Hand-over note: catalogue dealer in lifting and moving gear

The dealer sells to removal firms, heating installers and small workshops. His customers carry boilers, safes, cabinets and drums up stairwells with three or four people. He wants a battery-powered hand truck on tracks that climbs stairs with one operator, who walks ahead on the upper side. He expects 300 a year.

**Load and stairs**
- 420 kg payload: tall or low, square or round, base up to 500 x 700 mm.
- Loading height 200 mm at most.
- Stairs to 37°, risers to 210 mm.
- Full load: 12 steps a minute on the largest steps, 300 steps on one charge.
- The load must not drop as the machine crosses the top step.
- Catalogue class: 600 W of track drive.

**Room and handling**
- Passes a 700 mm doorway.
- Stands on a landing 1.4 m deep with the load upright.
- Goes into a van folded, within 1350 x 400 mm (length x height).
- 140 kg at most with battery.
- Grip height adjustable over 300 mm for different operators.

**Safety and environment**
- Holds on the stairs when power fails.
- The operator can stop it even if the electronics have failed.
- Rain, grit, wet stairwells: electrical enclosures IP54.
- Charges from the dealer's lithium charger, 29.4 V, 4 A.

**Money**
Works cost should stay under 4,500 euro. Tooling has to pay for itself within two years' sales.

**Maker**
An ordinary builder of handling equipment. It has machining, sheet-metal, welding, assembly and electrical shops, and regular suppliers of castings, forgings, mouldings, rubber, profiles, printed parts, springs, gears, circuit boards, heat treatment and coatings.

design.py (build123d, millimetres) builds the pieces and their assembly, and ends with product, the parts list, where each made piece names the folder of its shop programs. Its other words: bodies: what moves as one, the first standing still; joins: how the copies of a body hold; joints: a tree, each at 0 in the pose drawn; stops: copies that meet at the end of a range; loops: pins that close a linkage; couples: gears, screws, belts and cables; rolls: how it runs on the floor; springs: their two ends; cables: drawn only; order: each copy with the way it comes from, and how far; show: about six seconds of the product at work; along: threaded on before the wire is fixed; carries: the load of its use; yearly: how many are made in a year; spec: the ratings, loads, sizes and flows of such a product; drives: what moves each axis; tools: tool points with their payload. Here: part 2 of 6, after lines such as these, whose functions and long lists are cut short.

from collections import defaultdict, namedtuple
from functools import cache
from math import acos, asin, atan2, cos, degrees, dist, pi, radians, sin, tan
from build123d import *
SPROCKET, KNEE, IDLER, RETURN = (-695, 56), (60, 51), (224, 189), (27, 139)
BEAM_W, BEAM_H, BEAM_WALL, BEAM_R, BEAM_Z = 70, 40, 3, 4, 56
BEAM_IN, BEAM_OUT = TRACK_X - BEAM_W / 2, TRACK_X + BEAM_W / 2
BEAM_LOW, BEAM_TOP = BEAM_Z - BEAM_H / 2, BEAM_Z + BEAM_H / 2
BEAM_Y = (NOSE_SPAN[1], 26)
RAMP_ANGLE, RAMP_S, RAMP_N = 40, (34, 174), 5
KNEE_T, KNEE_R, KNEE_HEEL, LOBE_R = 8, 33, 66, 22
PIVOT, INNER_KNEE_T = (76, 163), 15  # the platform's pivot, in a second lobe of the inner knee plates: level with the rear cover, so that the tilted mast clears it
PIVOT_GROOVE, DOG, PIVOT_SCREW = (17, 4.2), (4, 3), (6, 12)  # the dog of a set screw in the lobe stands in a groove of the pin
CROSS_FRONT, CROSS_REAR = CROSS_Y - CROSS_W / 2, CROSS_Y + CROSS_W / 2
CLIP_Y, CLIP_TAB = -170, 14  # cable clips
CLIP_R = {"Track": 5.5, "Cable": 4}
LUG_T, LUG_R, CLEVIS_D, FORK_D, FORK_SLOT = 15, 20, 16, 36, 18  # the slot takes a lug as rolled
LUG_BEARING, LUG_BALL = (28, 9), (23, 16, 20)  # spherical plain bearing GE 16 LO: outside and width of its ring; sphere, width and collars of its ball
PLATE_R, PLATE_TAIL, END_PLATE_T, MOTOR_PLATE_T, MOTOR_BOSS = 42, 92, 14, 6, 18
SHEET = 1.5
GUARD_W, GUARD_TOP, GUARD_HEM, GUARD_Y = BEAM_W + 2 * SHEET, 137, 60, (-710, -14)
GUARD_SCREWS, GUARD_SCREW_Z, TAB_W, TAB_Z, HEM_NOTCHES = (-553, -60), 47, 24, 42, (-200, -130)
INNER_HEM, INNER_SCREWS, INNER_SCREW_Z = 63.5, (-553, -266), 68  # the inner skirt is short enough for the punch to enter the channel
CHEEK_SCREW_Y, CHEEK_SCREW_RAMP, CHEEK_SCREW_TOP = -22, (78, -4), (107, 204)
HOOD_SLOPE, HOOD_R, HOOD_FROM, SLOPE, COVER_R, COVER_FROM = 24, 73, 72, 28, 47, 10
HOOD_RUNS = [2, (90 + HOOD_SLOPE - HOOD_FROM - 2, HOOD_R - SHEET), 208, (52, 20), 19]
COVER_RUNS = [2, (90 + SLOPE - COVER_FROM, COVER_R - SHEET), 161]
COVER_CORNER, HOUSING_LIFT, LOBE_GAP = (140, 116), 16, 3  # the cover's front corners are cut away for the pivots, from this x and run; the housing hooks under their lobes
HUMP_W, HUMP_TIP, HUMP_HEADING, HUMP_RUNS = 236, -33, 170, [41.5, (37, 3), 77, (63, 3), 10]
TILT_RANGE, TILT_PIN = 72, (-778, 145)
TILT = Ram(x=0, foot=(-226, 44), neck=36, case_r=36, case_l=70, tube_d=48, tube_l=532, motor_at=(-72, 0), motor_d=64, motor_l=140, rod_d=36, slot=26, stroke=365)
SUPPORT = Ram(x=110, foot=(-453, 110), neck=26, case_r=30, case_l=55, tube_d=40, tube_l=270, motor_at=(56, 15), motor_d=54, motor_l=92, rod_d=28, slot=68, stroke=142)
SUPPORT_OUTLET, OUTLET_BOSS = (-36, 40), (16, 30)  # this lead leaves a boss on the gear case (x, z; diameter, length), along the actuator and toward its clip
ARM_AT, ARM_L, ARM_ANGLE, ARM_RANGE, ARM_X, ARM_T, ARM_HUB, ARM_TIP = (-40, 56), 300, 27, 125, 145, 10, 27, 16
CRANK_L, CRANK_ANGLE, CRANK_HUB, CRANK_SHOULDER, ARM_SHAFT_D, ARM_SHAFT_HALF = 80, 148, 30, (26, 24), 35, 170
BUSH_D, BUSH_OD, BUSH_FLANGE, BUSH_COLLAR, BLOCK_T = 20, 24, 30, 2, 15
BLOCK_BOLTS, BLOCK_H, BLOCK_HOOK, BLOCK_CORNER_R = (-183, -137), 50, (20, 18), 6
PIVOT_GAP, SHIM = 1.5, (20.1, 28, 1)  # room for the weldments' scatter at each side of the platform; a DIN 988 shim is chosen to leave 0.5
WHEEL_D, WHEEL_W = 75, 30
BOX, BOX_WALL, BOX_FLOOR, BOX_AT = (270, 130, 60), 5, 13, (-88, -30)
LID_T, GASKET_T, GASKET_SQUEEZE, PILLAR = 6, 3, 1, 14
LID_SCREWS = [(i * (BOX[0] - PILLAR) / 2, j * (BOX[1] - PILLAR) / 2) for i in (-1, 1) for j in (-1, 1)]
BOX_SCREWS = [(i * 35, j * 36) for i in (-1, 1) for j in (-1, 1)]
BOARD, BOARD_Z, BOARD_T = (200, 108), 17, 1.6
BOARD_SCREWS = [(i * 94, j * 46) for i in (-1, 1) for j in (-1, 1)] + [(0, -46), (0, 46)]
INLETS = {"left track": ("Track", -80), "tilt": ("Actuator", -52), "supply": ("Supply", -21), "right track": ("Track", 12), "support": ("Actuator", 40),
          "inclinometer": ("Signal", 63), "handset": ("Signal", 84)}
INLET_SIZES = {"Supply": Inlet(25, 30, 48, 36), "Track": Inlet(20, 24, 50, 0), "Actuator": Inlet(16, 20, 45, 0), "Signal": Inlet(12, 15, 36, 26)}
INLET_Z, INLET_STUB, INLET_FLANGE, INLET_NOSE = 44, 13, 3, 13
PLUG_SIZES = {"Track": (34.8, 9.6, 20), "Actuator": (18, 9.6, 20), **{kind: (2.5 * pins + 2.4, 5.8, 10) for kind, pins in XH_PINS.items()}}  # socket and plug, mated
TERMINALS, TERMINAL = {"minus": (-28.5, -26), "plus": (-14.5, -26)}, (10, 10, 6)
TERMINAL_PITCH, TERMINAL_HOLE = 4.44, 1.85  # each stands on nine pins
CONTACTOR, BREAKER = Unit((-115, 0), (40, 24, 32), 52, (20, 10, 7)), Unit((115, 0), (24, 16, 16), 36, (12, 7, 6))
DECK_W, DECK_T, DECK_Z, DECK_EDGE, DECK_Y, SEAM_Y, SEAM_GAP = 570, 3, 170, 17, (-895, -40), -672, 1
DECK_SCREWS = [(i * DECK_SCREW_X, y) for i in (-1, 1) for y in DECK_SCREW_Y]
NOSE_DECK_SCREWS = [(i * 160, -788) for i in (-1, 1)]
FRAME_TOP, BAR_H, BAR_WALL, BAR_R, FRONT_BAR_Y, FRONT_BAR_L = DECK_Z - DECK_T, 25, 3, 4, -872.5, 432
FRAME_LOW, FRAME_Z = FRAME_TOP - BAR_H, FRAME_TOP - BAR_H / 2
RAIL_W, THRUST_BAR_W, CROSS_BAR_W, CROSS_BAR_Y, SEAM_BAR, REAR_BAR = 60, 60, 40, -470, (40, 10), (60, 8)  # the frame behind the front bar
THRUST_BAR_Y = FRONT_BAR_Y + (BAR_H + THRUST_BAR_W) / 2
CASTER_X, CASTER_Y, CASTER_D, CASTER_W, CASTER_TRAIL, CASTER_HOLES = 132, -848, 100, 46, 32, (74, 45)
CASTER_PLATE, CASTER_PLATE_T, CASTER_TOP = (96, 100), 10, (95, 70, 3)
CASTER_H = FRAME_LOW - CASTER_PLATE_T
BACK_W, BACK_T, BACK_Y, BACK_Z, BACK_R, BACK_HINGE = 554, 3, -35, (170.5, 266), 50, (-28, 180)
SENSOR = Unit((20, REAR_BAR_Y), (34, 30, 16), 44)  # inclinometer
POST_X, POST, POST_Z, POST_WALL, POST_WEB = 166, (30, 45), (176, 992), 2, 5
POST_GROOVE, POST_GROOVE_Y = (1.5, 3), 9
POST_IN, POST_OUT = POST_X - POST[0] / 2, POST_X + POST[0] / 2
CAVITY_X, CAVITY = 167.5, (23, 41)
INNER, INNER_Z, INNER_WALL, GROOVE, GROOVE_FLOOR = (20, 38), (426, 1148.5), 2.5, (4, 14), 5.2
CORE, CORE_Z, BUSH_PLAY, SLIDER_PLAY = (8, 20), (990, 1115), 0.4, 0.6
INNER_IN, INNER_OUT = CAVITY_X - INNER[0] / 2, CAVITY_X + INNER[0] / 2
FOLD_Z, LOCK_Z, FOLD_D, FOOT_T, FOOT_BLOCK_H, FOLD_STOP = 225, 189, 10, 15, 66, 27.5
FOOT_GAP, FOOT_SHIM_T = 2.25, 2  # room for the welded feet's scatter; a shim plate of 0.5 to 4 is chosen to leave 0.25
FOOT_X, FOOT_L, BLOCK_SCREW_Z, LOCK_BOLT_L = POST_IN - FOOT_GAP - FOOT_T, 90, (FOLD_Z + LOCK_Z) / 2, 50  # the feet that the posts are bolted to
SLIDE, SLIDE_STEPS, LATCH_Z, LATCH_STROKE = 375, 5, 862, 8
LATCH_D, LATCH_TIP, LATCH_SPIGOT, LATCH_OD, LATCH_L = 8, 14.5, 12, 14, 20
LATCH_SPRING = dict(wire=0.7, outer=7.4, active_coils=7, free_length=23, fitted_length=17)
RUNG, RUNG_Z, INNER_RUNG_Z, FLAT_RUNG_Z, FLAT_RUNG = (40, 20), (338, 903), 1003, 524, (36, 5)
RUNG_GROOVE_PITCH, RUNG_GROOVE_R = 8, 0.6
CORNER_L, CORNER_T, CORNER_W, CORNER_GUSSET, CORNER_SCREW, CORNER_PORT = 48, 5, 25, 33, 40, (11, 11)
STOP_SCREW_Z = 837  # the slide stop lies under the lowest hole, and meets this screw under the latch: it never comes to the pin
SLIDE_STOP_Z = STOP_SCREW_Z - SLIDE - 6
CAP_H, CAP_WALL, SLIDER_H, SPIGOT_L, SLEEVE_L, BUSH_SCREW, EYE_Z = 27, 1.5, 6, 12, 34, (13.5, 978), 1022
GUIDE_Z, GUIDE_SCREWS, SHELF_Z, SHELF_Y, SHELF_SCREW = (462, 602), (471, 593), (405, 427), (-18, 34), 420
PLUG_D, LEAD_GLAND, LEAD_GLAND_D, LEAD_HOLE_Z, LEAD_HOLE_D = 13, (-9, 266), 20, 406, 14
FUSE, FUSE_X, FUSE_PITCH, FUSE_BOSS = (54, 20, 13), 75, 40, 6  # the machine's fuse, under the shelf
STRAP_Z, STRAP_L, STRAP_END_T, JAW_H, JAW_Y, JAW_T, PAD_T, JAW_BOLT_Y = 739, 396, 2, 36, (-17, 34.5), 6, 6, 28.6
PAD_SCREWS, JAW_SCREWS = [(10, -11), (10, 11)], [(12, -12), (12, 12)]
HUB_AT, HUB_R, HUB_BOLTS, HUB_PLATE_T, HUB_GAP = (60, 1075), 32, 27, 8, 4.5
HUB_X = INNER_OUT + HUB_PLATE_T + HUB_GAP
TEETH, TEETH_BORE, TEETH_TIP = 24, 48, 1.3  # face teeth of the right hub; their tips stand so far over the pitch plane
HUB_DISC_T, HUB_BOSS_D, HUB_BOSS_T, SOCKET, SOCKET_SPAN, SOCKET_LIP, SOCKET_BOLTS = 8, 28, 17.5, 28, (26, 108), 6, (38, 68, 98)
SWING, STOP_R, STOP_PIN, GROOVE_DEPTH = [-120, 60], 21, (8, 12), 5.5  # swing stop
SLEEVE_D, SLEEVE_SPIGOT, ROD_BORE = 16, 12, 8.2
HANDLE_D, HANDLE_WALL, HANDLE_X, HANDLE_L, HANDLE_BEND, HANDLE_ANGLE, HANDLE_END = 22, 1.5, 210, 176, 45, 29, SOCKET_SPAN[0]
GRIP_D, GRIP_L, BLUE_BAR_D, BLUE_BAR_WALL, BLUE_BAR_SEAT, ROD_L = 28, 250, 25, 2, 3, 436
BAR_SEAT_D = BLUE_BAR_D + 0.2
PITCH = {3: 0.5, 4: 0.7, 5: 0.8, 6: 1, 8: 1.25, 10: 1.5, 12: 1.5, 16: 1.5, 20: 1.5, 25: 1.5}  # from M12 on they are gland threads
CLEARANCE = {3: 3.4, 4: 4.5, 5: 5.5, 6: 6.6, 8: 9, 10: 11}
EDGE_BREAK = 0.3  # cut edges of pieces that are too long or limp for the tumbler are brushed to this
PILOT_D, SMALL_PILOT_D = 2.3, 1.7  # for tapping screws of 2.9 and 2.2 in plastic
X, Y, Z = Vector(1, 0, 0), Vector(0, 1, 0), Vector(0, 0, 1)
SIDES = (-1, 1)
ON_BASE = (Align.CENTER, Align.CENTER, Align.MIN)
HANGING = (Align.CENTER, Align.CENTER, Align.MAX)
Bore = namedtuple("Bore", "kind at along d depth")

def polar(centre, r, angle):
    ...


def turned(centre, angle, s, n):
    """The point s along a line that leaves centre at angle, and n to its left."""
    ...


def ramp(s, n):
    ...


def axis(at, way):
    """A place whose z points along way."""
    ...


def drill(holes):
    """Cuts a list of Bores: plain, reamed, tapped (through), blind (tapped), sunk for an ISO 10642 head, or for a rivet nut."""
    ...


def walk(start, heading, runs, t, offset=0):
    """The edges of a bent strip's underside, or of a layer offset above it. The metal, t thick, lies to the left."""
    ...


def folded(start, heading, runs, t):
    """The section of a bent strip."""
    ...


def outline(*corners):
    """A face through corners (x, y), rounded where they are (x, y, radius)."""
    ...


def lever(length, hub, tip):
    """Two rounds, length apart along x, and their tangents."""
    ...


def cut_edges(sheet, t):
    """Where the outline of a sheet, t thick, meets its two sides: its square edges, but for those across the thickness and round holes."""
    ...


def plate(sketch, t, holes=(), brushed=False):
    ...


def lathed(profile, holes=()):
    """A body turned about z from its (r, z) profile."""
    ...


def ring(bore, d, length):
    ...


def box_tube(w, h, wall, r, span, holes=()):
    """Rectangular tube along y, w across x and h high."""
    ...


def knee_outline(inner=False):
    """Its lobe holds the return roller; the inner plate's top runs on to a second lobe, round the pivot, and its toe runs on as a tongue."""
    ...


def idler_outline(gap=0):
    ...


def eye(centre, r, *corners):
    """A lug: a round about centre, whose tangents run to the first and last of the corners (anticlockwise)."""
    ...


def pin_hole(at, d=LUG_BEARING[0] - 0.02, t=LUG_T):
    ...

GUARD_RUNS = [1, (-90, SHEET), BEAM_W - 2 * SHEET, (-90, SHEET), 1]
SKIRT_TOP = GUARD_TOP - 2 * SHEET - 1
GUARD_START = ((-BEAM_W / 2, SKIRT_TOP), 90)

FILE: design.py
def guard_skirt(inner):
    front, rear = GUARD_Y
    notch, clear = SPROCKET[0] + PLATE_TAIL + 3, SPROCKET[1] + PLATE_R + 3
    hem, screws, screw_z = (INNER_HEM, INNER_SCREWS, INNER_SCREW_Z) if inner else (GUARD_HEM, GUARD_SCREWS, GUARD_SCREW_Z)
    with BuildSketch() as s:
        add(outline((front, SKIRT_TOP), (front + 20, clear), (notch, clear, 8), (notch, hem), (rear - (SKIRT_TOP - hem) / 4, hem), (rear, SKIRT_TOP)))
        if inner:
            # It clears the cross member and the knee plate's tongue
            with Locations((CROSS_FRONT - 6, BEAM_Z)):
                RectangleRounded(BEAM_Y[1] - CROSS_FRONT, BEAM_H + 12, 4, align=(Align.MIN, Align.CENTER), mode=Mode.SUBTRACT)
        else:
            add([outline((y - TAB_W / 2, hem), (y - TAB_W / 2, TAB_Z, 2), (y + TAB_W / 2, TAB_Z, 2), (y + TAB_W / 2, hem)) for y in GUARD_SCREWS])
            with Locations([(y, hem) for y in HEM_NOTCHES]):
                Circle(3, mode=Mode.SUBTRACT)
        with Locations([(y, screw_z) for y in screws]):
            Circle(CLEARANCE[4] / 2, mode=Mode.SUBTRACT)
    return s.sketch


def long_guard(hand):
    with BuildPart() as p:
        extrude(Plane.XZ.offset(-GUARD_Y[1]) * folded(*GUARD_START, GUARD_RUNS, SHEET), GUARD_Y[1] - GUARD_Y[0], dir=-Y)
        for s in SIDES:
            extrude(Plane.YZ.offset(s * BEAM_W / 2) * guard_skirt(s != hand), SHEET, dir=s * X)
        fillet(cut_edges(p.part, SHEET), EDGE_BREAK)
    return p.part


def make_left_guard():
    return long_guard(-1)


def make_right_guard():
    return long_guard(1)


HOOD_START = (polar(polar(IDLER, HOOD_R, HOOD_FROM + 2), -HOOD_RUNS[0], HOOD_FROM + 92), HOOD_FROM + 92)
COVER_START = (polar(polar(IDLER, COVER_R, COVER_FROM), -COVER_RUNS[0], COVER_FROM + 90), COVER_FROM + 90)
HUMP_START = (polar(turned(IDLER, SLOPE, HUMP_TIP, COVER_R), SHEET, HUMP_HEADING - 90), HUMP_HEADING)
COVER_NOTCH = COVER_RUNS[-1] + HUMP_TIP - 6
COVER_CUT = (2 * (BEAM_IN - COVER_CORNER[0]), 2 * (COVER_RUNS[-1] - COVER_CORNER[1]))


def make_hood_top():
    with BuildPart() as p:
        extrude(Plane.YZ * folded(*HOOD_START, HOOD_RUNS, SHEET), GUARD_W / 2, both=True)
        chamfer(cut_edges(p.part, SHEET), EDGE_BREAK)
    return p.part


def cheek_outline(inner):
    """The inner one has no screw at its foot, where the bearing block would be in the driver's way; a screw near its top shuts the hole that it hangs by for coating.
    It is open behind the pivot's lobe, and its tab passes under the lobe as the housing goes on."""
    top = walk(*HOOD_START, HOOD_RUNS, SHEET, SHEET)
    foot = top[-1] @ 1 + (top[-1] % 1) * ((top[-1] @ 1).Y - GUARD_HEM) / -(top[-1] % 1).Y
    (s0, n0), knee, lobe = CHEEK_SCREW_RAMP, knee_outline(inner), polar(PIVOT, LOBE_R + LOBE_GAP, RAMP_ANGLE)
    tab = ramp(s0 - 9, n0 + 7)
    opening = [PIVOT, lobe, (tab[0], lobe[1] - (tab[0] - lobe[0]) / tan(radians(RAMP_ANGLE))), tab] if inner else [ramp(s0 - 9, 12)]
    with BuildSketch() as s:
        with BuildLine():
            add(top)
            Polyline(top[-1] @ 1, foot, (foot.X - 2, TAB_Z), (-8, TAB_Z), (-8, GUARD_HEM), (KNEE[0], GUARD_HEM + 30), *opening, ramp(s0 - 9, n0 - 7),
                     ramp(s0 + 11, n0 - 7), ramp(s0 + 11, 9), turned(IDLER, RAMP_ANGLE, 0, 9), top[0] @ 0)
        make_face()
        add(offset(knee, LOBE_GAP if inner else 1.2, mode=Mode.PRIVATE), mode=Mode.SUBTRACT)
        with Locations(Location(IDLER, RAMP_ANGLE)):
            add(idler_outline(1.2), mode=Mode.SUBTRACT)
        with Locations(CHEEK_SCREW_TOP if inner else (CHEEK_SCREW_Y, GUARD_SCREW_Z), ramp(s0, n0)):
            Circle(CLEARANCE[4] / 2, mode=Mode.SUBTRACT)
    return s.sketch.faces().sort_by(SortBy.AREA)[-1]


def make_hood_cheek():
    return plate(cheek_outline(False), SHEET, brushed=True)


def make_inner_cheek():
    return plate(cheek_outline(True), SHEET, brushed=True)


def make_rear_cover():
    with BuildPart() as p:
        extrude(Plane.YZ * folded(*COVER_START, COVER_RUNS, SHEET), BEAM_IN - SHEET, both=True)
        with Locations(Pos(0, *turned(IDLER, SLOPE, -COVER_RUNS[-1], COVER_R)) * Rot(SLOPE, 0, 0)):
            Box(HUMP_W - 4 * SHEET, 2 * COVER_NOTCH, 10, mode=Mode.SUBTRACT)
            with Locations([(s * BEAM_IN, 0) for s in SIDES]):
                Box(*COVER_CUT, 10, mode=Mode.SUBTRACT)
        chamfer(cut_edges(p.part, SHEET), EDGE_BREAK)
    return p.part


def make_hump_top():
    with BuildPart() as p:
        extrude(Plane.YZ * folded(*HUMP_START, HUMP_RUNS, SHEET), HUMP_W / 2, both=True)
        chamfer(cut_edges(p.part, SHEET), EDGE_BREAK)
    return p.part


def hump_cheek_outline():
    top = walk(*HUMP_START, HUMP_RUNS, SHEET, SHEET)
    tip, end = top[0] @ 0, top[-1] @ 1
    with BuildSketch() as s:
        with BuildLine():
            add(top)
            Polyline(end, (end.X, tip.Y - (tip.X - end.X) * tan(radians(SLOPE))), tip)
        make_face()
    return s.sketch


def make_hump_cheek():
    return plate(hump_cheek_outline(), SHEET)


# ======== Support arm and actuators

CRANK_PIN = polar(ARM_AT, CRANK_L, CRANK_ANGLE)
WHEEL_AT = polar(ARM_AT, ARM_L, ARM_ANGLE)
JOURNAL_R = BUSH_D / 2 - 0.025
ARM_SEAT = ARM_SHAFT_D + 0.2
ARM_HOLES = [Bore("tapped", (ARM_L, 0, ARM_T), -Z, 10, ARM_T)]


def arm_shaft_profile():
    end, r = ARM_SHAFT_HALF + BUSH_COLLAR + BLOCK_T, ARM_SHAFT_D / 2
    half = [(0, end), (JOURNAL_R - 1, end), (JOURNAL_R, end - 1), (JOURNAL_R, ARM_SHAFT_HALF - 0.1), (r, ARM_SHAFT_HALF - 0.1)]
    return half + [(a, -b) for a, b in reversed(half)]


def make_arm_shaft():
    return lathed(arm_shaft_profile())


def arm_outline():
    with BuildSketch() as s:
        add(lever(ARM_L, ARM_HUB, ARM_TIP))
        Circle(ARM_SEAT / 2, mode=Mode.SUBTRACT)
    return s.sketch


def make_support_arm():
    return plate(arm_outline(), ARM_T, ARM_HOLES, brushed=True)


def crank_outline():
    """Its hub is open where the rod lies over the shaft at the end of the swing."""
    r = CRANK_HUB
    return eye((CRANK_L, 0), LUG_R, CRANK_SHOULDER, (0, 0), (-r, 0), (-r, -r, r - 2), (0, -r)) - Circle(ARM_SEAT / 2)


def make_crank():
    return plate(crank_outline(), LUG_T, pin_hole((CRANK_L, 0)))


def bearing_block_outline():
    """It bridges the cross member; its hook takes the actuator's thrust off the screws."""
    rear, top, front, tip = CROSS_REAR + 0.5, BEAM_TOP + BLOCK_H, CROSS_FRONT - BLOCK_HOOK[0], BEAM_TOP - BLOCK_HOOK[1]
    return eye(ARM_AT, 22, (rear + 15, top, 25), (front, top, 16), (front, tip, 4), (CROSS_FRONT, tip, 2), (CROSS_FRONT, BEAM_TOP, BLOCK_CORNER_R), (rear, BEAM_TOP, BLOCK_CORNER_R),
               (rear, BEAM_LOW + 8, 2))


BLOCK_HOLES = pin_hole(ARM_AT, BUSH_OD, BLOCK_T) + [Bore("blind", (y, BEAM_TOP, BLOCK_T / 2), Y, 8, 16) for y in BLOCK_BOLTS]


def make_bearing_block():
    return plate(bearing_block_outline(), BLOCK_T, BLOCK_HOLES)


def make_flanged_bush():
    r, o = BUSH_D / 2, BUSH_OD / 2
    return lathed([(r, BUSH_COLLAR), (BUSH_FLANGE / 2, BUSH_COLLAR), (BUSH_FLANGE / 2, 0), (o, 0), (o, 0.5 - BLOCK_T), (o - 0.5, -BLOCK_T), (r, -BLOCK_T)])


CLEVIS_R, CLEVIS_GRIP = CLEVIS_D / 2 - 0.025, FORK_D + 0.2
CLEVIS_PROFILE = [(0, -3), (10.5, -3), (11, -2.5), (11, 0), (CLEVIS_R, 0), (CLEVIS_R, CLEVIS_GRIP), (6, CLEVIS_GRIP), (6, CLEVIS_GRIP + 1.35),
                  (CLEVIS_R, CLEVIS_GRIP + 1.35), (CLEVIS_R, CLEVIS_GRIP + 4), (CLEVIS_R - 1, CLEVIS_GRIP + 5), (0, CLEVIS_GRIP + 5)]  # groove for DIN 6799 12


def make_clevis_pin():
    return lathed(CLEVIS_PROFILE)


PIVOT_PIN_L, PIVOT_R = BLOCK_T + BUSH_COLLAR + INNER_KNEE_T + 2 * PIVOT_GAP, JOURNAL_R + 0.01
GROOVE_SPAN = [PIVOT_PIN_L - INNER_KNEE_T / 2 + s * PIVOT_GROOVE[1] / 2 for s in SIDES]
PIVOT_PIN_PROFILE = [(0, -4), (14.5, -4), (15, -3.5), (15, 0), (PIVOT_R, 0), (PIVOT_R, GROOVE_SPAN[0]), *((PIVOT_GROOVE[0] / 2, z) for z in GROOVE_SPAN), (PIVOT_R, GROOVE_SPAN[1]),
                     (PIVOT_R, PIVOT_PIN_L - 0.8), (PIVOT_R - 0.8, PIVOT_PIN_L), (0, PIVOT_PIN_L)]


def make_pivot_pin():
    return lathed(PIVOT_PIN_PROFILE)


def make_pivot_screw():
    """ISO 4028, with a dog point."""
    d, length = PIVOT_SCREW
    return lathed([(0, -length), (DOG[0] / 2, -length), (DOG[0] / 2, DOG[1] - length), (d / 2, DOG[1] - length), (d / 2, 0), (0, 0)]) - hexagon(d / 2, d, -0.6 * d)


def make_lug_bearing():
    outside, width = LUG_BEARING
    with BuildPart() as p:
        Cylinder(outside / 2, width)
        chamfer(p.edges().filter_by(GeomType.CIRCLE), 0.5)
        Sphere(LUG_BALL[0] / 2 + 0.02, mode=Mode.SUBTRACT)
    return p.part


def make_lug_ball():
    sphere, width, collar = LUG_BALL
    with BuildPart() as p:
        Sphere(sphere / 2)
        Cylinder(collar / 2, width)
        Cylinder(sphere, width, mode=Mode.INTERSECT)
        Cylinder(CLEVIS_D / 2, width, mode=Mode.SUBTRACT)
    return p.part


def fork(at, way, slot, stem=FORK_D):
    """An actuator's fork, about a pin along x at z = at; its stem points along way."""
    with BuildPart() as p:
        with BuildSketch(Plane.YZ):
            with Locations((0, at)):
                Circle(FORK_D / 2)
            with Locations((0, at + way * (slot + 2) / 2)):
                Rectangle(stem, slot + 2)
        extrude(amount=FORK_D / 2, both=True)
        with Locations((0, 0, at)):
            Box(FORK_SLOT, 50, 2 * slot - 4, mode=Mode.SUBTRACT)
            Cylinder(CLEVIS_D / 2, FORK_D, rotation=(0, 90, 0), mode=Mode.SUBTRACT)
    return p.part


def ram_case(ram):
    """Gear case, motor and screw tube; z runs from the foot pin toward the rod."""
    front = ram.neck + ram.case_l
    with BuildPart() as p:
        with BuildSketch(Plane.XY.offset(ram.neck)):
            SlotCenterPoint([c / 2 for c in ram.motor_at], (0, 0), 2 * ram.case_r)
        extrude(amount=ram.case_l)
        chamfer(p.edges().filter_by(Plane.XY), 4)
        with Locations((0, 0, front)):
            Cylinder(ram.tube_d / 2, ram.tube_l - front, align=ON_BASE)
            with Locations(ram.motor_at):
                Cylinder(ram.motor_d / 2, ram.motor_l - 8, align=ON_BASE)
                Cylinder(ram.motor_d / 2 - 8, ram.motor_l, align=ON_BASE)
            Cylinder(ram.rod_d / 2 + 0.1, ram.tube_l, align=ON_BASE, mode=Mode.SUBTRACT)
        add(fork(0, 1, ram.neck))
    return p.part


def ram_rod(ram, length):
    start = ram.neck + ram.case_l + 3
    with BuildPart() as p:
        with Locations((0, 0, start)):
            Cylinder(ram.rod_d / 2, length - ram.slot - start, align=ON_BASE)
        add(fork(length, -1, ram.slot, ram.rod_d))
    return p.part


def make_tilt_actuator():
    return ram_case(TILT)


def make_tilt_rod():
    return ram_rod(TILT, dist(TILT.foot, TILT_PIN))


def make_support_actuator():
    case, (x, z), (d, length) = ram_case(SUPPORT), SUPPORT_OUTLET, OUTLET_BOSS
    with BuildPart() as p:
        add(case)
        with Locations((x, 0, z)):
            Cylinder(d / 2, length, align=ON_BASE)
    return p.part


def make_support_rod():
    return ram_rod(SUPPORT, dist(SUPPORT.foot, CRANK_PIN))


def make_support_wheel():
    r = WHEEL_D / 2
    return lathed([(8.05, 1), (24, 1), (26, 0.5), (r, 0.5, 5), (r, WHEEL_W + 0.5, 5), (26, WHEEL_W + 0.5), (24, WHEEL_W), (8.05, WHEEL_W)])


def make_wheel_sleeve():
    return lathed([(5.1, -1), (11, -1), (11, 0.9), (8, 0.9), (8, WHEEL_W + 0.1), (11, WHEEL_W + 0.1), (11, WHEEL_W + 2), (5.1, WHEEL_W + 2)])


# ======== Control box

def four_times(quarter):
    """A face from the corners (x, y, radius) of its first quarter."""
    return outline(*[(i * x, j * y, r) for i, j, way in ((1, 1, 1), (-1, 1, -1), (-1, -1, 1), (1, -1, -1)) for x, y, r in quarter[::way]])


ROOM = (BOX[0] / 2 - BOX_WALL, BOX[1] / 2 - BOX_WALL)


def box_room():
    """The room inside, between the walls and the four corner pillars."""
    x, y = BOX[0] / 2 - PILLAR, BOX[1] / 2 - PILLAR
    return four_times([(ROOM[0], y, 6.5), (x, y, 2.4), (x, ROOM[1], 6.5)])


BOSS_D = 9
BOX_RIM_HOLES = [Bore("blind", (*at, BOX[2]), -Z, 4, 8) for at in LID_SCREWS]
BOSS_HOLES = [Bore("blind", (*at, BOARD_Z), -Z, 3, 8) for at in BOARD_SCREWS]
MOUNT_SCREWS = [(unit.at[0], unit.at[1] + s * unit.pitch / 2) for unit in (CONTACTOR, BREAKER) for s in SIDES]
MOUNT_HOLES = [Bore("blind", (*at, BOX_FLOOR), -Z, 4, 6.5) for at in MOUNT_SCREWS]
BOX_FLOOR_HOLES = [Bore("blind", (*at, 0), Z, 5, 8.5) for at in BOX_SCREWS]
INLET_HOLES = [Bore("tapped", (x, -BOX[1] / 2, INLET_Z), Y, INLET_SIZES[kind].thread, BOX_WALL) for kind, x in INLETS.values()]


def box_outline():
    with BuildSketch() as s:
        RectangleRounded(*BOX[:2], 6)
    return s.sketch


def box_floor():
    """The floor: the room less the six bosses under the board."""
    r = BOSS_D / 2
    x, y = (c - r for c in max(BOARD_SCREWS))
    return four_times([(ROOM[0], y, 6.5), (x, y, 4), (x, ROOM[1], 6.5), (r, ROOM[1], 6.5), (r, y, 4)])


def make_control_box():
    with BuildPart() as p:
        extrude(box_outline(), BOX[2])
        extrude(Pos(0, 0, BOARD_Z) * box_room(), BOX[2], dir=Z, mode=Mode.SUBTRACT)
        extrude(Pos(0, 0, BOX_FLOOR) * box_floor(), BOX[2], dir=Z, mode=Mode.SUBTRACT)
        drill(BOX_RIM_HOLES + BOSS_HOLES + MOUNT_HOLES + BOX_FLOOR_HOLES + INLET_HOLES)
    return p.part


LID_HOLES = [Bore("plain", (*at, LID_T), -Z, CLEARANCE[4], LID_T) for at in LID_SCREWS]


def gasket_outline():
    with BuildSketch() as s:
        add(box_outline())
        with Locations(LID_SCREWS):
            Circle(CLEARANCE[4] / 2, mode=Mode.SUBTRACT)
        add(box_room(), mode=Mode.SUBTRACT)
    return s.sketch


def make_box_lid():
    return plate(box_outline(), LID_T, LID_HOLES)


def make_box_gasket():
    return plate(gasket_outline(), GASKET_T)


def main_board_outline():
    with BuildSketch() as s:
        RectangleRounded(*BOARD, 3)
    return s.sketch


def make_main_board():
    pins = [(x + i * TERMINAL_PITCH, y + j * TERMINAL_PITCH) for x, y in TERMINALS.values() for i in (-1, 0, 1) for j in (-1, 0, 1)]
    return plate(main_board_outline(), BOARD_T, [Bore("plain", (*at, BOARD_T), -Z, d, BOARD_T) for places, d in ((BOARD_SCREWS, 3.2), (pins, TERMINAL_HOLE)) for at in places])


def make_supply_terminal():
    """A tapped block, with the lead's ring lug screwed onto it."""
    with BuildPart() as p:
        Box(*TERMINAL, align=ON_BASE)
        Cylinder(4.75, TERMINAL[2] + 6, align=ON_BASE)
    return p.part


def wall_socket(kind):
    """It is screwed into the wall, with z outward; the plug's ring is screwed onto its nose."""
    r, flange = INLET_SIZES[kind].thread / 2, INLET_SIZES[kind].d / 2
    return lathed([(0, -INLET_STUB), (r - 1.5, -INLET_STUB), (r - 1.5, -8), (r, -7), (r, 0), (flange, 0), (flange, INLET_FLANGE), (r, INLET_FLANGE), (r, INLET_NOSE - 0.5),
                   (r - 0.5, INLET_NOSE), (0, INLET_NOSE)])


def lead_plug(kind):
    thread, d, length, rise = INLET_SIZES[kind]
    r, mouth = d / 2, INLET_FLANGE + 1
    tail = [(r - 1.5, length, 3)] if rise else [(r - 1.5, length - 10), (r - 3.5, length)]
    with BuildPart() as p:
        add(lathed([(0, INLET_NOSE), (thread / 2, INLET_NOSE), (thread / 2, mouth), (r, mouth), (r, INLET_NOSE + 4), (r - 1.5, INLET_NOSE + 5), *tail, (0, length)]))
        if rise:
            with Locations(axis((0, 0, length - r), Y)):
                Cylinder(r - 3, rise, align=ON_BASE)
    return p.part


def mated_plug(kind):
    w, d, h = PLUG_SIZES[kind]
    with BuildPart() as p:
        Box(w, d, 0.6 * h, align=ON_BASE)
        Box(w - 1.2, d - 1.2, h, align=ON_BASE)
    return p.part


def cable_clip(kind):
    r = CLIP_R[kind]
    with BuildPart() as p:
        with BuildSketch(Plane.XZ):
            with Locations((0, r + 1)):
                Circle(r + 1)
            Rectangle(CLIP_TAB + 5, 1.6, align=(Align.MIN, Align.MIN))
            with Locations((0, r + 1)):
                Circle(r, mode=Mode.SUBTRACT)
        extrude(amount=5, both=True)
        drill([Bore("plain", (CLIP_TAB, 0, 1.6), -Z, CLEARANCE[4], 1.6)])
    return p.part


EAR_T = 3


def flanged_unit(unit):
    """A bought box with two ears for M4 screws, and its studs on top."""
    pitch, d, high = unit.studs
    with BuildPart() as p:
        Box(*unit.body, align=ON_BASE)
        fillet(p.edges().filter_by(Axis.Z), 3)
        if pitch:
            with GridLocations(pitch, 0, 2, 1):
                Cylinder(d / 2, unit.body[2] + high, align=ON_BASE)
        with BuildSketch():
            SlotCenterToCenter(unit.pitch, 12)
        extrude(amount=EAR_T)
        drill([Bore("plain", (s * unit.pitch / 2, 0, EAR_T), -Z, CLEARANCE[4], EAR_T) for s in SIDES])
    return p.part

def make_fuse_holder():
    """It stands on z = 0; its two screws lie in wells."""
    with BuildPart() as p:
        Box(*FUSE, align=ON_BASE)
        fillet(p.edges().filter_by(Axis.Z), 3)
        drill([Bore("plain", (s * FUSE_PITCH / 2, 0, FUSE[2]), -Z, d, deep) for s in SIDES for d, deep in ((3.2, FUSE[2]), (6.4, FUSE[2] - EAR_T))])
    return p.part


# ======== Platform

RAIL_IN = FOOT_X + FOOT_T  # the mast's feet are welded along the rails' inner faces
RAIL_X, RAIL_Y = RAIL_IN + RAIL_W / 2, (FRONT_BAR_Y + BAR_H / 2, DECK_Y[1])
# The left rail is the right one turned over; the holes that come to lie underneath vent the weld.
RAIL_HOLES = [Bore("nut", (x - RAIL_X, y, k * BAR_H / 2), -k * Z, 4, BAR_WALL) for x, y in DECK_SCREWS + NOSE_DECK_SCREWS if x > 0 for k in SIDES]
VENT_HOLE = [Bore("plain", (0, 100, -BAR_H / 2), Z, 5, BAR_WALL)]  # it vents the welds of a closed bar
SENSOR_SCREWS = [(SENSOR.at[0] + s * SENSOR.pitch / 2, SENSOR.at[1]) for s in SIDES]
REAR_BAR_HOLES = [Bore("tapped", (x, 0, -REAR_BAR[1]), Z, 4, REAR_BAR[1]) for x, _ in SENSOR_SCREWS]


def make_rail():
    return box_tube(RAIL_W, BAR_H, BAR_WALL, BAR_R, RAIL_Y, RAIL_HOLES)


def make_front_bar():
    tube = box_tube(BAR_H, BAR_H, BAR_WALL, BAR_R, (-FRONT_BAR_L / 2, FRONT_BAR_L / 2))
    with BuildPart() as p:
        add(tube)
        chamfer(p.faces().filter_by(Axis.Y).edges(), EDGE_BREAK)
    return p.part


def make_thrust_bar():
    return box_tube(THRUST_BAR_W, BAR_H, BAR_WALL, BAR_R, (-RAIL_IN, RAIL_IN), VENT_HOLE)


def make_cross_bar():
    return box_tube(CROSS_BAR_W, BAR_H, BAR_WALL, BAR_R, (-RAIL_IN, RAIL_IN), VENT_HOLE)


def flat_bar(section, half, holes=()):
    with BuildPart() as p:
        Box(2 * half, *section, align=HANGING)
        drill(holes)
    return p.part


def make_seam_bar():
    """It carries both decks' edges at their seam, and is flat enough to pass over the tilt actuator."""
    return flat_bar(SEAM_BAR, RAIL_IN)


def make_rear_bar():
    """The support arm's crank swings under it."""
    return flat_bar(REAR_BAR, FOOT_X, REAR_BAR_HOLES)


def rod_lug_outline():
    rear = THRUST_BAR_Y + THRUST_BAR_W / 2
    return eye(TILT_PIN, LUG_R, (rear, FRAME_TOP - 4), (rear, FRAME_LOW), (rear - 50, FRAME_LOW), (rear - 50, FRAME_LOW - 8, 3), (rear - 10, FRAME_LOW - 20, 20))


def make_rod_lug():
    return plate(rod_lug_outline(), LUG_T, pin_hole(TILT_PIN))


def pivot_lug_outline():
    """It passes under the swing of the back plate's lower edge, and arches over the head of the return roller's screw."""
    end = RAIL_Y[1]
    return eye(PIVOT, 21, (end + 20, FRAME_TOP - 3, 30), (end, FRAME_TOP - 3), (end, FRAME_LOW), (end - 70, FRAME_LOW), (end - 70, FRAME_LOW - 10, 4), (end - 10, FRAME_LOW - 26, 30),
               (RETURN[0] - 6, RETURN[1] + 12, 30))


def make_pivot_lug():
    return plate(pivot_lug_outline(), BLOCK_T, pin_hole(PIVOT, BUSH_OD, BLOCK_T))


FOLD_SEAT, LOCK_SEAT = FOLD_D + 0.05, FOLD_D + 0.5
STOP_AT = (-FOLD_STOP, FOLD_Z - FOLD_STOP)  # one screw head stops the post both upright and folded
MAST_FOOT_HOLES = [Bore("reamed", (0, FOLD_Z, FOOT_T), -Z, FOLD_SEAT, FOOT_T), Bore("tapped", (0, LOCK_Z, FOOT_T), -Z, FOLD_D, FOOT_T),
                   Bore("tapped", (*STOP_AT, FOOT_T), -Z, 6, FOOT_T), Bore("plain", (*BACK_HINGE, FOOT_T), -Z, 5.2, FOOT_T)]


def mast_foot_outline():
    """Its nose carries and stops the back plate, whose lower edge swings into the slot under it."""
    end, slot, top, rear = RAIL_Y[1], BACK_HINGE[1] - 6.5, FOLD_Z + 18, POST[1] / 2
    return outline((end - FOOT_L, FRAME_TOP - 3, 2), (end - FOOT_L, FRAME_LOW - 5, 4), (end - 20, FRAME_LOW - 22, 30), (17, FRAME_LOW - 22, 20), (17, 148, 30), (rear, 164, 30), (rear, top, 16),
                   (-17, top, 15), (-20, 209, 8), (BACK_Y, 203, 6), (BACK_Y, 190), (BACK_Y + 0.5, 186), (BACK_Y + 0.5, slot, 6.5), (-15, slot, 2), (-15, FRAME_TOP - 3, 4))


def make_mast_foot():
    return plate(mast_foot_outline(), FOOT_T, MAST_FOOT_HOLES)


def foot_shim_outline():
    """It lies between foot and post, and the fold stop's screw holds it on the foot."""
    side, low, top, (stop_y, stop_z) = POST[1] / 2 - 3, POST_Z[0], FOLD_Z + 14, STOP_AT
    with BuildSketch() as s:
        add(outline((-side, low, 3), (side, low, 3), (side, top, 12), (3 - side, top, 10), (-side, stop_z + 7, 3), (stop_y - 6.5, stop_z + 7, 6), (stop_y - 6.5, stop_z - 7, 6), (-side, stop_z - 7, 3)))
        for at, d in (((0, FOLD_Z), FOLD_D), ((0, LOCK_Z), FOLD_D), (STOP_AT, 6)):
            with Locations(at):
                Circle(CLEARANCE[d] / 2, mode=Mode.SUBTRACT)
    return s.sketch


def make_foot_shim():
    return plate(foot_shim_outline(), FOOT_SHIM_T)


CASTER_BOLTS = [(i * CASTER_HOLES[0] / 2, j * CASTER_HOLES[1] / 2) for i in SIDES for j in SIDES]
CASTER_PLATE_HOLES = [Bore("tapped", (*at, CASTER_PLATE_T), -Z, 8, CASTER_PLATE_T) for at in CASTER_BOLTS]


def caster_plate_outline():
    with BuildSketch() as s:
        with Locations((0, 14)):
            RectangleRounded(*CASTER_PLATE, 6)
    return s.sketch


def make_caster_plate():
    return plate(caster_plate_outline(), CASTER_PLATE_T, CASTER_PLATE_HOLES)


DECK_START = ((DECK_T - DECK_W / 2, -DECK_EDGE), 90)
DECK_RUNS = [DECK_EDGE - 2 * DECK_T, (-90, DECK_T), DECK_W - 4 * DECK_T, (-90, DECK_T), DECK_EDGE - 2 * DECK_T]
MAIN_DECK_Y, NOSE_DECK_Y = (SEAM_Y + SEAM_GAP / 2, DECK_Y[1]), (DECK_Y[0], SEAM_Y - SEAM_GAP / 2)


def deck_holes(screws):
    return [Bore("sunk", (*at, 0), -Z, 4, DECK_T) for at in screws]


def deck(span, screws):
    with BuildPart() as p:
        extrude(Plane.XZ.offset(-span[1]) * folded(*DECK_START, DECK_RUNS, DECK_T), span[1] - span[0], dir=-Y)
        chamfer(cut_edges(p.part, DECK_T), EDGE_BREAK)
        drill(deck_holes(screws))
    return p.part


def make_main_deck():
    return deck(MAIN_DECK_Y, DECK_SCREWS)


def make_front_deck():
    return deck(NOSE_DECK_Y, NOSE_DECK_SCREWS)


def back_plate_outline():
    half, (low, high) = BACK_W / 2, BACK_Z
    return outline((-half, low), (half, low), (half, high, BACK_R), (-half, high, BACK_R))


def make_back_plate():
    return plate(back_plate_outline(), BACK_T, brushed=True)


EAR_X = FOOT_X - 0.5 - BACK_T
BACK_BAR_HALF = EAR_X - 3  # it leaves room for the ears' welds


def make_back_bar():
    return box_tube(BAR_H, BAR_H, BAR_WALL, BAR_R, (-BACK_BAR_HALF, BACK_BAR_HALF))


EAR_HOLES = [Bore("plain", (*BACK_HINGE, BACK_T), -Z, 5.2, BACK_T)]


def ear_outline():
    return eye(BACK_HINGE, 6.5, (BACK_Y, BACK_HINGE[1] + 26), (BACK_Y, BACK_Z[0] + 1))


def make_back_ear():
    return plate(ear_outline(), BACK_T, EAR_HOLES)


def make_caster_top():
    with BuildPart() as p:
        with BuildSketch():
            RectangleRounded(*CASTER_TOP[:2], 8)
        extrude(amount=-CASTER_TOP[2])
        Cylinder(27, 8, align=HANGING)
        drill([Bore("plain", (*at, 0), -Z, CLEARANCE[8], CASTER_TOP[2]) for at in CASTER_BOLTS])
        Cylinder(8, 17, align=HANGING)
        with Locations((0, 0, -17)):
            Cylinder(20, 3, align=HANGING)
    return p.part


CASTER_AXLE = (CASTER_TRAIL, CASTER_D / 2 - CASTER_H)


def make_caster_fork():
    y, z = CASTER_AXLE
    nut = hexagon(16, 6.4, -3.2)
    with BuildPart() as p:
        for s in SIDES:
            extrude(Plane.XZ * outline((s * 22, -16), (s * 31, -48, 40), (s * 31, z - 16), (s * 35, z - 16), (s * 35, -47, 44), (s * 26, -16)), 80, both=True)
        extrude(Plane.YZ * outline((-24, -16), (y - 16, z - 15, 8), (y + 30, z - 15, 12), (22, -16)), 40, both=True, mode=Mode.INTERSECT)
        add(lathed([(8.1, -8.1), (28, -8.1), (31, -11), (31, -14), (35, -16.9), (8.1, -16.9)]))
        with Locations(axis((0, y, z), X)):
            Cylinder(5, 88)
            with Locations((0, 0, -38.2), (0, 0, 38.2)):
                add(nut)
            Cylinder(8, 62)
    return p.part


def make_caster_wheel():
    r, w = CASTER_D / 2, CASTER_W / 2
    half = [(8.05, 30.8), (13, 30.8), (15, w - 2), (r - 16, w - 5), (r - 13, w), (r - 4, w, 5), (r, 9, 20)]
    return lathed(half + [(c[0], -c[1], *c[2:]) for c in reversed(half)])


# ======== Mast. The posts' sections have x outward, from the middle of the outer post's cavity.

WEB_X, BACK_X = POST_IN - CAVITY_X, POST_OUT - CAVITY_X
DOCK_SCREWS = (SHELF_SCREW, *GUIDE_SCREWS)
CORNER_Z = (RUNG_Z[0] - RUNG[1] / 2 - CORNER_SCREW, RUNG_Z[1] + RUNG[1] / 2 + CORNER_SCREW)
POST_HOLES = ([Bore("plain", (BACK_X, 0, z), -X, PLUG_D, POST_WALL) for z in DOCK_SCREWS]
              + [Bore("sunk", (WEB_X + POST_WEB, 0, z), -X, 5, POST_WEB) for z in DOCK_SCREWS] + [Bore("sunk", (WEB_X, 0, BLOCK_SCREW_Z), X, 5, POST_WEB)]
              + [Bore("tapped", (WEB_X, 0, z), X, 5, POST_WEB) for z in (*CORNER_Z, STOP_SCREW_Z)]
              + [Bore("tapped", (WEB_X, s * BUSH_SCREW[0], BUSH_SCREW[1]), X, 4, POST_WEB) for s in SIDES]
              + [Bore("plain", (WEB_X, 0, LEAD_HOLE_Z), X, LEAD_HOLE_D, POST_WEB), Bore("tapped", (WEB_X, *LEAD_GLAND), X, LEAD_GLAND_D, POST_WEB)]
              + [Bore("reamed", (WEB_X, 0, LATCH_Z), X, LATCH_SPIGOT, POST_WEB), Bore("reamed", (BACK_X, 0, FOLD_Z), -X, FOLD_SEAT, POST[0]),
                 Bore("plain", (BACK_X, 0, LOCK_Z), -X, LOCK_SEAT, POST[0])])


def post_section():
    with BuildSketch() as s:
        with Locations((POST_X - CAVITY_X, 0)):
            RectangleRounded(*POST, 2.5)
        RectangleRounded(*CAVITY, 1, mode=Mode.SUBTRACT)
        with Locations([(WEB_X, s * POST_GROOVE_Y) for s in SIDES]):
            RectangleRounded(2 * POST_GROOVE[0], POST_GROOVE[1], 0.4, mode=Mode.SUBTRACT)
    return s.sketch


def make_outer_post():
    with BuildPart() as p:
        extrude(Pos(0, 0, POST_Z[0]) * post_section(), POST_Z[1] - POST_Z[0])
        drill(POST_HOLES)
    return p.part


GROOVE_X = GROOVE[0] - INNER[0] / 2
HUB_BOLT_Z = (HUB_AT[1] - HUB_BOLTS, HUB_AT[1] + HUB_BOLTS)
THROUGH_BOLTS = [(INNER_RUNG_Z, 6), (EYE_Z, 8), *((z, 6) for z in HUB_BOLT_Z)]
INNER_POST_HOLES = ([Bore("plain", (GROOVE_X, 0, LATCH_Z - k * SLIDE / SLIDE_STEPS), X, LATCH_D + 0.3, GROOVE_FLOOR) for k in range(SLIDE_STEPS + 1)]
                    + [Bore("plain", (INNER[0] / 2, 0, z), -X, CLEARANCE[d], INNER[0] - GROOVE[0]) for z, d in THROUGH_BOLTS]
                    + [Bore("tapped", (GROOVE_X, 0, SLIDE_STOP_Z), X, 4, GROOVE_FLOOR), Bore("plain", (GROOVE_X, 0, INNER_Z[0] + SPIGOT_L / 2), X, 3.2, GROOVE_FLOOR)])


def inner_shape(inset):
    """The inner post's outline with its groove, or what lies inset inside it."""
    a, b, g, w = INNER[0] / 2 - inset, INNER[1] / 2 - inset, GROOVE_X + inset + (GROOVE_FLOOR - INNER_WALL) * bool(inset), GROOVE[1] / 2 + inset
    r, root = (1, 1) if inset else (2, 0.5)
    return outline((a, -b, r), (a, b, r), (-a, b, r), (-a, w, 1), (g, w, root), (g, -w, root), (-a, -w, 1), (-a, -b, r))


def inner_section():
    with BuildSketch() as s:
        add(inner_shape(0))
        add(inner_shape(INNER_WALL), mode=Mode.SUBTRACT)
    return s.sketch


def make_inner_post():
    with BuildPart() as p:
        extrude(Pos(0, 0, INNER_Z[0]) * inner_section(), INNER_Z[1] - INNER_Z[0], dir=Z)
        drill(INNER_POST_HOLES)
    return p.part


CORE_X = INNER[0] / 2 - INNER_WALL - CORE[0] / 2
CORE_HOLES = [Bore("plain", (CORE[0] / 2, 0, z), -X, CLEARANCE[d], CORE[0]) for z, d in THROUGH_BOLTS]


def make_post_core():
    """It keeps the screws and the eye bolt from crushing the inner post."""
    with BuildPart() as p:
        with Locations((0, 0, CORE_Z[0])):
            Box(*CORE, CORE_Z[1] - CORE_Z[0], align=ON_BASE)
        drill(CORE_HOLES)
    return p.part


def make_post_slider():
    """A shoe, and a hollow spigot that is screwed into the inner post's lower end."""
    with BuildPart() as p:
        with BuildSketch():
            RectangleRounded(CAVITY[0] - SLIDER_PLAY, CAVITY[1] - SLIDER_PLAY, 2)
        extrude(amount=SLIDER_H)
        chamfer(p.faces().sort_by(Axis.Z)[-1].edges(), 0.8)
        extrude(inner_shape(INNER_WALL + SLIDER_PLAY / 2), SPIGOT_L, dir=-Z)
        chamfer(p.faces().sort_by(Axis.Z)[0].edges(), 0.5)
        with BuildSketch(Plane.XY.offset(-SPIGOT_L)):
            with Locations([(CORE_X, s * 9.5) for s in SIDES]):
                RectangleRounded(5, 10, 2)
        extrude(amount=SPIGOT_L + SLIDER_H - 3, mode=Mode.SUBTRACT)
        drill([Bore("plain", (GROOVE_X + GROOVE_FLOOR - 1, 0, -SPIGOT_L / 2), X, PILOT_D, 12)])
    return p.part


def make_post_cap():
    """Its mouth is at z = 0; the soft wall is stretched over the post's end."""
    mouth = -0.2
    with BuildPart() as p:
        with BuildSketch():
            RectangleRounded(INNER[0] + mouth + 2.4, INNER[1] + mouth + 2.4, 3.4)
        extrude(amount=CAP_H, taper=0.5)
        fillet(p.faces().sort_by(Axis.Z)[-1].edges(), 1)
        with BuildSketch():
            RectangleRounded(INNER[0] + mouth, INNER[1] + mouth, 2 + mouth / 2)
        extrude(amount=CAP_H - CAP_WALL, taper=0.5, mode=Mode.SUBTRACT)
    return p.part


def make_post_bush():
    """A thin sleeve with play to both posts, which follows the outer one's walls. The tips of two screws keep it there."""
    with BuildPart() as p:
        with BuildSketch():
            RectangleRounded(CAVITY[0] - BUSH_PLAY, CAVITY[1] - BUSH_PLAY, 1)
        extrude(amount=-SLEEVE_L)
        with BuildSketch():
            with Locations((POST_X - CAVITY_X, 0)):
                RectangleRounded(*POST, 2.5)
        extrude(amount=1)
        with BuildSketch():
            RectangleRounded(INNER[0] + BUSH_PLAY, INNER[1] + BUSH_PLAY, 1.5)
        extrude(amount=SLEEVE_L, both=True, mode=Mode.SUBTRACT)
        drill([Bore("plain", (-CAVITY[0] / 2 - 1, s * BUSH_SCREW[0], BUSH_SCREW[1] - POST_Z[1]), X, 4.4, 3) for s in SIDES])
    return p.part


def foot_block_outline():
    with BuildSketch() as s:
        RectangleRounded(CAVITY[1] - 0.8, FOOT_BLOCK_H, 2)
    return s.sketch


FOOT_BLOCK_T, FOOT_BLOCK_Z = CAVITY[0] - 0.35, POST_Z[0] + FOOT_BLOCK_H / 2
FOOT_BLOCK_HOLES = [Bore(kind, (0, z - FOOT_BLOCK_Z, FOOT_BLOCK_T), -Z, d, deep) for kind, z, d, deep in
                    (("reamed", FOLD_Z, FOLD_SEAT, FOOT_BLOCK_T), ("plain", LOCK_Z, LOCK_SEAT, FOOT_BLOCK_T), ("blind", BLOCK_SCREW_Z, 5, 9))]


def make_foot_block():
    with BuildPart() as p:
        extrude(foot_block_outline(), FOOT_BLOCK_T)
        chamfer(p.edges().filter_by(Plane.XY), 1)
        drill(FOOT_BLOCK_HOLES)
    return p.part


def rung_section():
    """One profile makes the rungs and the strap beam; its port is the core hole of M6, and its web has room for M8."""
    with BuildSketch() as s:
        RectangleRounded(*RUNG, 1.5)
        with GridLocations(25, 0, 2, 1):
            RectangleRounded(10, RUNG[1] - 5, 2, mode=Mode.SUBTRACT)
        Circle(2.5, mode=Mode.SUBTRACT)
        with GridLocations(RUNG_GROOVE_PITCH, RUNG[1], 2, 2):
            Circle(RUNG_GROOVE_R, mode=Mode.SUBTRACT)
    return s.sketch


def rung(half, holes):
    with BuildPart() as p:
        extrude(rung_section(), half, both=True)
        drill(holes)
    return p.part


def port_threads(half, kind, d, depth):
    return [Bore(kind, (0, 0, s * half), -s * Z, d, depth) for s in SIDES]


RUNG_HOLES = [Bore("tapped", (0, RUNG[1] / 2, s * (POST_IN - CORNER_SCREW)), -Y, 5, RUNG[1] / 2 - 1) for s in SIDES]
INNER_RUNG_HOLES = port_threads(INNER_IN, "tapped", 6, 18)
STRAP_BEAM_HOLES = port_threads(STRAP_L / 2, "blind", 8, 25) + [Bore("plain", (z, RUNG[1] / 2, s * (POST_X + x)), -Y, CLEARANCE[5], RUNG[1]) for s in SIDES for x, z in JAW_SCREWS]


def make_rung():
    return rung(POST_IN, RUNG_HOLES)


def make_inner_rung():
    return rung(INNER_IN, INNER_RUNG_HOLES)


def make_strap_beam():
    return rung(STRAP_L / 2, STRAP_BEAM_HOLES)


def beam_end_outline():
    return RectangleRounded(*RUNG, 1.5) - Circle(CLEARANCE[8] / 2)


def make_beam_end():
    return plate(beam_end_outline(), STRAP_END_T)


FLAT_RUNG_SCREWS = [(i * (POST_IN - 6), j * 10) for i in SIDES for j in SIDES]
FLAT_RUNG_HOLES = [Bore("plain", (*at, FLAT_RUNG[1]), -Z, 3.2, FLAT_RUNG[1]) for at in FLAT_RUNG_SCREWS]


def make_flat_rung():
    with BuildPart() as p:
        Box(2 * POST_IN, *FLAT_RUNG, align=ON_BASE)
        drill(FLAT_RUNG_HOLES)
    return p.part


def corner_section():
    leg, t, g = CORNER_L, CORNER_T, CORNER_GUSSET
    with BuildSketch() as s:
        add(outline((0, 0, 0.5), (leg, 0, 0.5), (leg, t, 2), (g, t, 4), (t, g, 4), (t, leg, 2), (0, leg, 0.5)))
        with Locations(CORNER_PORT):
            Circle((4 - PITCH[4]) / 2, mode=Mode.SUBTRACT)
    return s.sketch


CORNER_HOLES = [Bore("plain", (CORNER_SCREW, CORNER_T, 0), -Y, CLEARANCE[5], CORNER_T), Bore("plain", (CORNER_T, CORNER_SCREW, 0), -X, CLEARANCE[5], CORNER_T),
                Bore("tapped", (*CORNER_PORT, CORNER_W / 2), -Z, 4, 8), Bore("tapped", (*CORNER_PORT, -CORNER_W / 2), Z, 4, 8)]


def make_corner_bracket():
    with BuildPart() as p:
        extrude(corner_section(), CORNER_W / 2, both=True)
        drill(CORNER_HOLES)
    return p.part


# The latch's parts share one origin: the housing's seat, with z toward the hole that the pin enters.
LATCH_FLOOR = 2 - LATCH_L
LATCH_NOSE = LATCH_FLOOR + LATCH_SPRING["fitted_length"]
HOUSING_PROFILE = [(2.1, -LATCH_L), (LATCH_OD / 2 - 1.5, -LATCH_L), (LATCH_OD / 2, 1.5 - LATCH_L), (LATCH_OD / 2, 0), (LATCH_SPIGOT / 2 + 0.03, 0), (LATCH_SPIGOT / 2 + 0.03, POST_WEB - 0.7),
                   (LATCH_SPIGOT / 2 - 0.3, POST_WEB - 0.2), (LATCH_D / 2, POST_WEB - 0.2), (LATCH_D / 2, LATCH_FLOOR), (2.1, LATCH_FLOOR)]
PIN_R, PIN_TAIL, PIN_EYE = LATCH_D / 2 - 0.03, -LATCH_L - 8, -LATCH_L - 5
PIN_PROFILE = [(0, LATCH_TIP), (PIN_R - 0.8, LATCH_TIP), (PIN_R, LATCH_TIP - 0.8), (PIN_R, LATCH_NOSE), (2.7, LATCH_NOSE), (2.7, LATCH_FLOOR + LATCH_STROKE), (2, LATCH_FLOOR + LATCH_STROKE),
               (2, -LATCH_L), (1.6, -LATCH_L), (1.6, -LATCH_L - 0.65), (2, -LATCH_L - 0.65), (2, PIN_TAIL + 0.3), (1.7, PIN_TAIL), (0, PIN_TAIL)]  # groove for DIN 6799 3.2
PIN_HOLES = [Bore("plain", (0, 2, PIN_EYE), -Y, 1.6, 4)]


def make_latch_housing():
    return lathed(HOUSING_PROFILE)


def make_latch_pin():
    return lathed(PIN_PROFILE, PIN_HOLES)


def make_latch_spring():
    return ring(LATCH_SPRING["outer"] - 2 * LATCH_SPRING["wire"], LATCH_SPRING["outer"], LATCH_SPRING["fitted_length"])


# A jaw's origin is the middle of the post that it grips.
PAD_X, JAW_X, HEEL_Y, JAW_POCKET = POST[0] / 2, POST[0] / 2 + PAD_T + JAW_T, POST[1] / 2 + 0.2, (8.8, 20, 7)
JAW_WINDOW = (-6, 11, 18)
JAW_SIDE_HOLES = [Bore("plain", (JAW_X, *at), -X, CLEARANCE[3], JAW_T) for at in PAD_SCREWS] + [Bore("plain", (JAW_X - JAW_POCKET[2], JAW_BOLT_Y, 0), -X, CLEARANCE[5], JAW_X - JAW_POCKET[2] - 1)]
JAW_BACK_HOLES = [Bore("tapped", (x, JAW_Y[1], z), -Y, 5, JAW_Y[1] - HEEL_Y) for x, z in JAW_SCREWS]


def jaw_outline():
    return outline((JAW_X - JAW_T, JAW_Y[0]), (JAW_X, JAW_Y[0], 2), (JAW_X, JAW_Y[1], 2), (1, JAW_Y[1]), (1, HEEL_Y), (JAW_X - JAW_T, HEEL_Y, 1.5))


def jaw_windows():
    """The window over the pad and the pocket for the bolt's head or nut, in (y, z)."""
    return Pos(JAW_WINDOW[0], 0) * RectangleRounded(*JAW_WINDOW[1:], 3.2), Pos(JAW_BOLT_Y, 0) * RectangleRounded(*JAW_POCKET[:2], 3.2)


def make_clamp_jaw():
    windows = jaw_windows()
    with BuildPart() as p:
        extrude(jaw_outline(), JAW_H / 2, both=True)
        for window in windows:
            extrude(Plane.YZ.offset(JAW_X) * window, JAW_POCKET[2], dir=-X, mode=Mode.SUBTRACT)
        drill(JAW_SIDE_HOLES + JAW_BACK_HOLES)
    return p.part


PAD_HOLES = [Bore("plain", (*at, PAD_T), -Z, 4, PAD_T - 1.2) for at in PAD_SCREWS]


def pad_outline():
    return outline((JAW_Y[0], -JAW_H / 2, 2), (HEEL_Y - 2, -JAW_H / 2, 2), (HEEL_Y - 2, JAW_H / 2, 2), (JAW_Y[0], JAW_H / 2, 2))


def make_clamp_pad():
    return plate(pad_outline(), PAD_T, PAD_HOLES)


def make_keyed_pad():
    """Its ribs run in the post's grooves."""
    with BuildPart() as p:
        add(make_clamp_pad())
        with Locations([(s * POST_GROOVE_Y, 0, 0) for s in SIDES]):
            Box(POST_GROOVE[1] - 0.3, JAW_H, POST_GROOVE[0] - 0.3, align=HANGING)
    return p.part


# ======== Handle. Bracket and hub have their origin on the swing axis, with z outward.

def hub_bracket_outline():
    front, rear = -HUB_AT[0] - INNER[1] / 2, -HUB_AT[0] + INNER[1] / 2
    with BuildSketch() as s:
        add(outline((front, -HUB_R - 3, 8), (rear, -HUB_R - 3, 8), (rear + 12, 7 - HUB_R, 8), (0, -HUB_R + 2), (0, HUB_R - 2), (rear + 12, HUB_R - 7, 8), (rear, HUB_R + 3, 8), (front, HUB_R + 3, 8)))
        Circle(HUB_R)
    return s.sketch


def stop_groove():
    short, (low, high) = degrees(0.2 / STOP_R), (180 - HANDLE_ANGLE - end for end in reversed(SWING))
    with BuildSketch() as s:
        SlotArc(Edge.make_three_point_arc(*(polar((0, 0), STOP_R, a) for a in (low + short, 180, high - short))), STOP_PIN[0] + 0.4)
    return s.sketch


TEETH_H, ROOT_SLOPE = HUB_GAP / 2 + TEETH_TIP, degrees(asin(tan(pi / 2 / TEETH)))
BRACKET_PHASE = (HANDLE_ANGLE + 180 / TEETH) % (360 / TEETH)


def face_teeth(phase):
    """A ring of 90 degree face teeth on z = 0; every flank meets the pitch plane along a radius."""
    blank = ring(TEETH_BORE, 2 * HUB_R, TEETH_H)
    with BuildPart() as p:
        add(blank)
        with Locations([Rot(0, 0, phase + 360 * k / TEETH) * Pos(0, 0, HUB_GAP / 2) * Rot(0, ROOT_SLOPE, 0) * Pos(TEETH_BORE / 2 - 2, 0) * Rot(45, 0, 0) for k in range(TEETH)]):
            Box(12, 6, 6, align=(Align.MIN,) * 3, mode=Mode.SUBTRACT)
    return p.part


def bracket_holes(hand):
    middle = ("plain", ROD_BORE) if hand > 0 else ("reamed", SLEEVE_SPIGOT)
    return [Bore(kind, (*at, HUB_PLATE_T), -Z, d, HUB_PLATE_T) for (kind, d), at in [(middle, (0, 0)), *((("tapped", 6), (-HUB_AT[0], s * HUB_BOLTS)) for s in SIDES)]]


def hub_bracket(hand):
    """The right one carries the teeth; the left one the sleeve, and the groove of the swing stop."""
    shape, teeth, groove = hub_bracket_outline(), face_teeth(BRACKET_PHASE), stop_groove()
    with BuildPart() as p:
        extrude(shape, HUB_PLATE_T)
        if hand > 0:
            add(Pos(0, 0, HUB_PLATE_T) * teeth)
        else:
            extrude(Pos(0, 0, HUB_PLATE_T) * groove, GROOVE_DEPTH, dir=-Z, mode=Mode.SUBTRACT)
        Cylinder(BAR_SEAT_D / 2, BLUE_BAR_SEAT, align=ON_BASE, mode=Mode.SUBTRACT)
        drill(bracket_holes(hand))
    return p.part


def make_left_bracket():
    return hub_bracket(-1)


def make_right_bracket():
    return hub_bracket(1)


SLEEVE_END, SPIGOT_END = HUB_GAP + HUB_BOSS_T + 0.5, BLUE_BAR_SEAT + 0.3 - HUB_PLATE_T
SLEEVE_PROFILE = [(ROD_BORE / 2, SPIGOT_END), (SLEEVE_SPIGOT / 2 - 0.3, SPIGOT_END), (SLEEVE_SPIGOT / 2 + 0.03, SPIGOT_END + 0.5), (SLEEVE_SPIGOT / 2 + 0.03, 0),
                  (SLEEVE_D / 2 - 0.05, 0), (SLEEVE_D / 2 - 0.05, SLEEVE_END - 0.5), (SLEEVE_D / 2 - 0.55, SLEEVE_END), (ROD_BORE / 2, SLEEVE_END)]


def make_hub_sleeve():
    """The left hub turns and slides on it; the lever bears on its end, and draws the right hub into the teeth."""
    return lathed(SLEEVE_PROFILE)


SOCKET_Z = HANDLE_X - HUB_X
HUB_H, CRADLE_R = SOCKET_Z + SOCKET_LIP, HANDLE_D / 2 + 0.1
HUB_SOCKET_HOLES = [Bore("plain", (r, SOCKET / 2, SOCKET_Z), -Y, 5.2, SOCKET) for r in SOCKET_BOLTS]
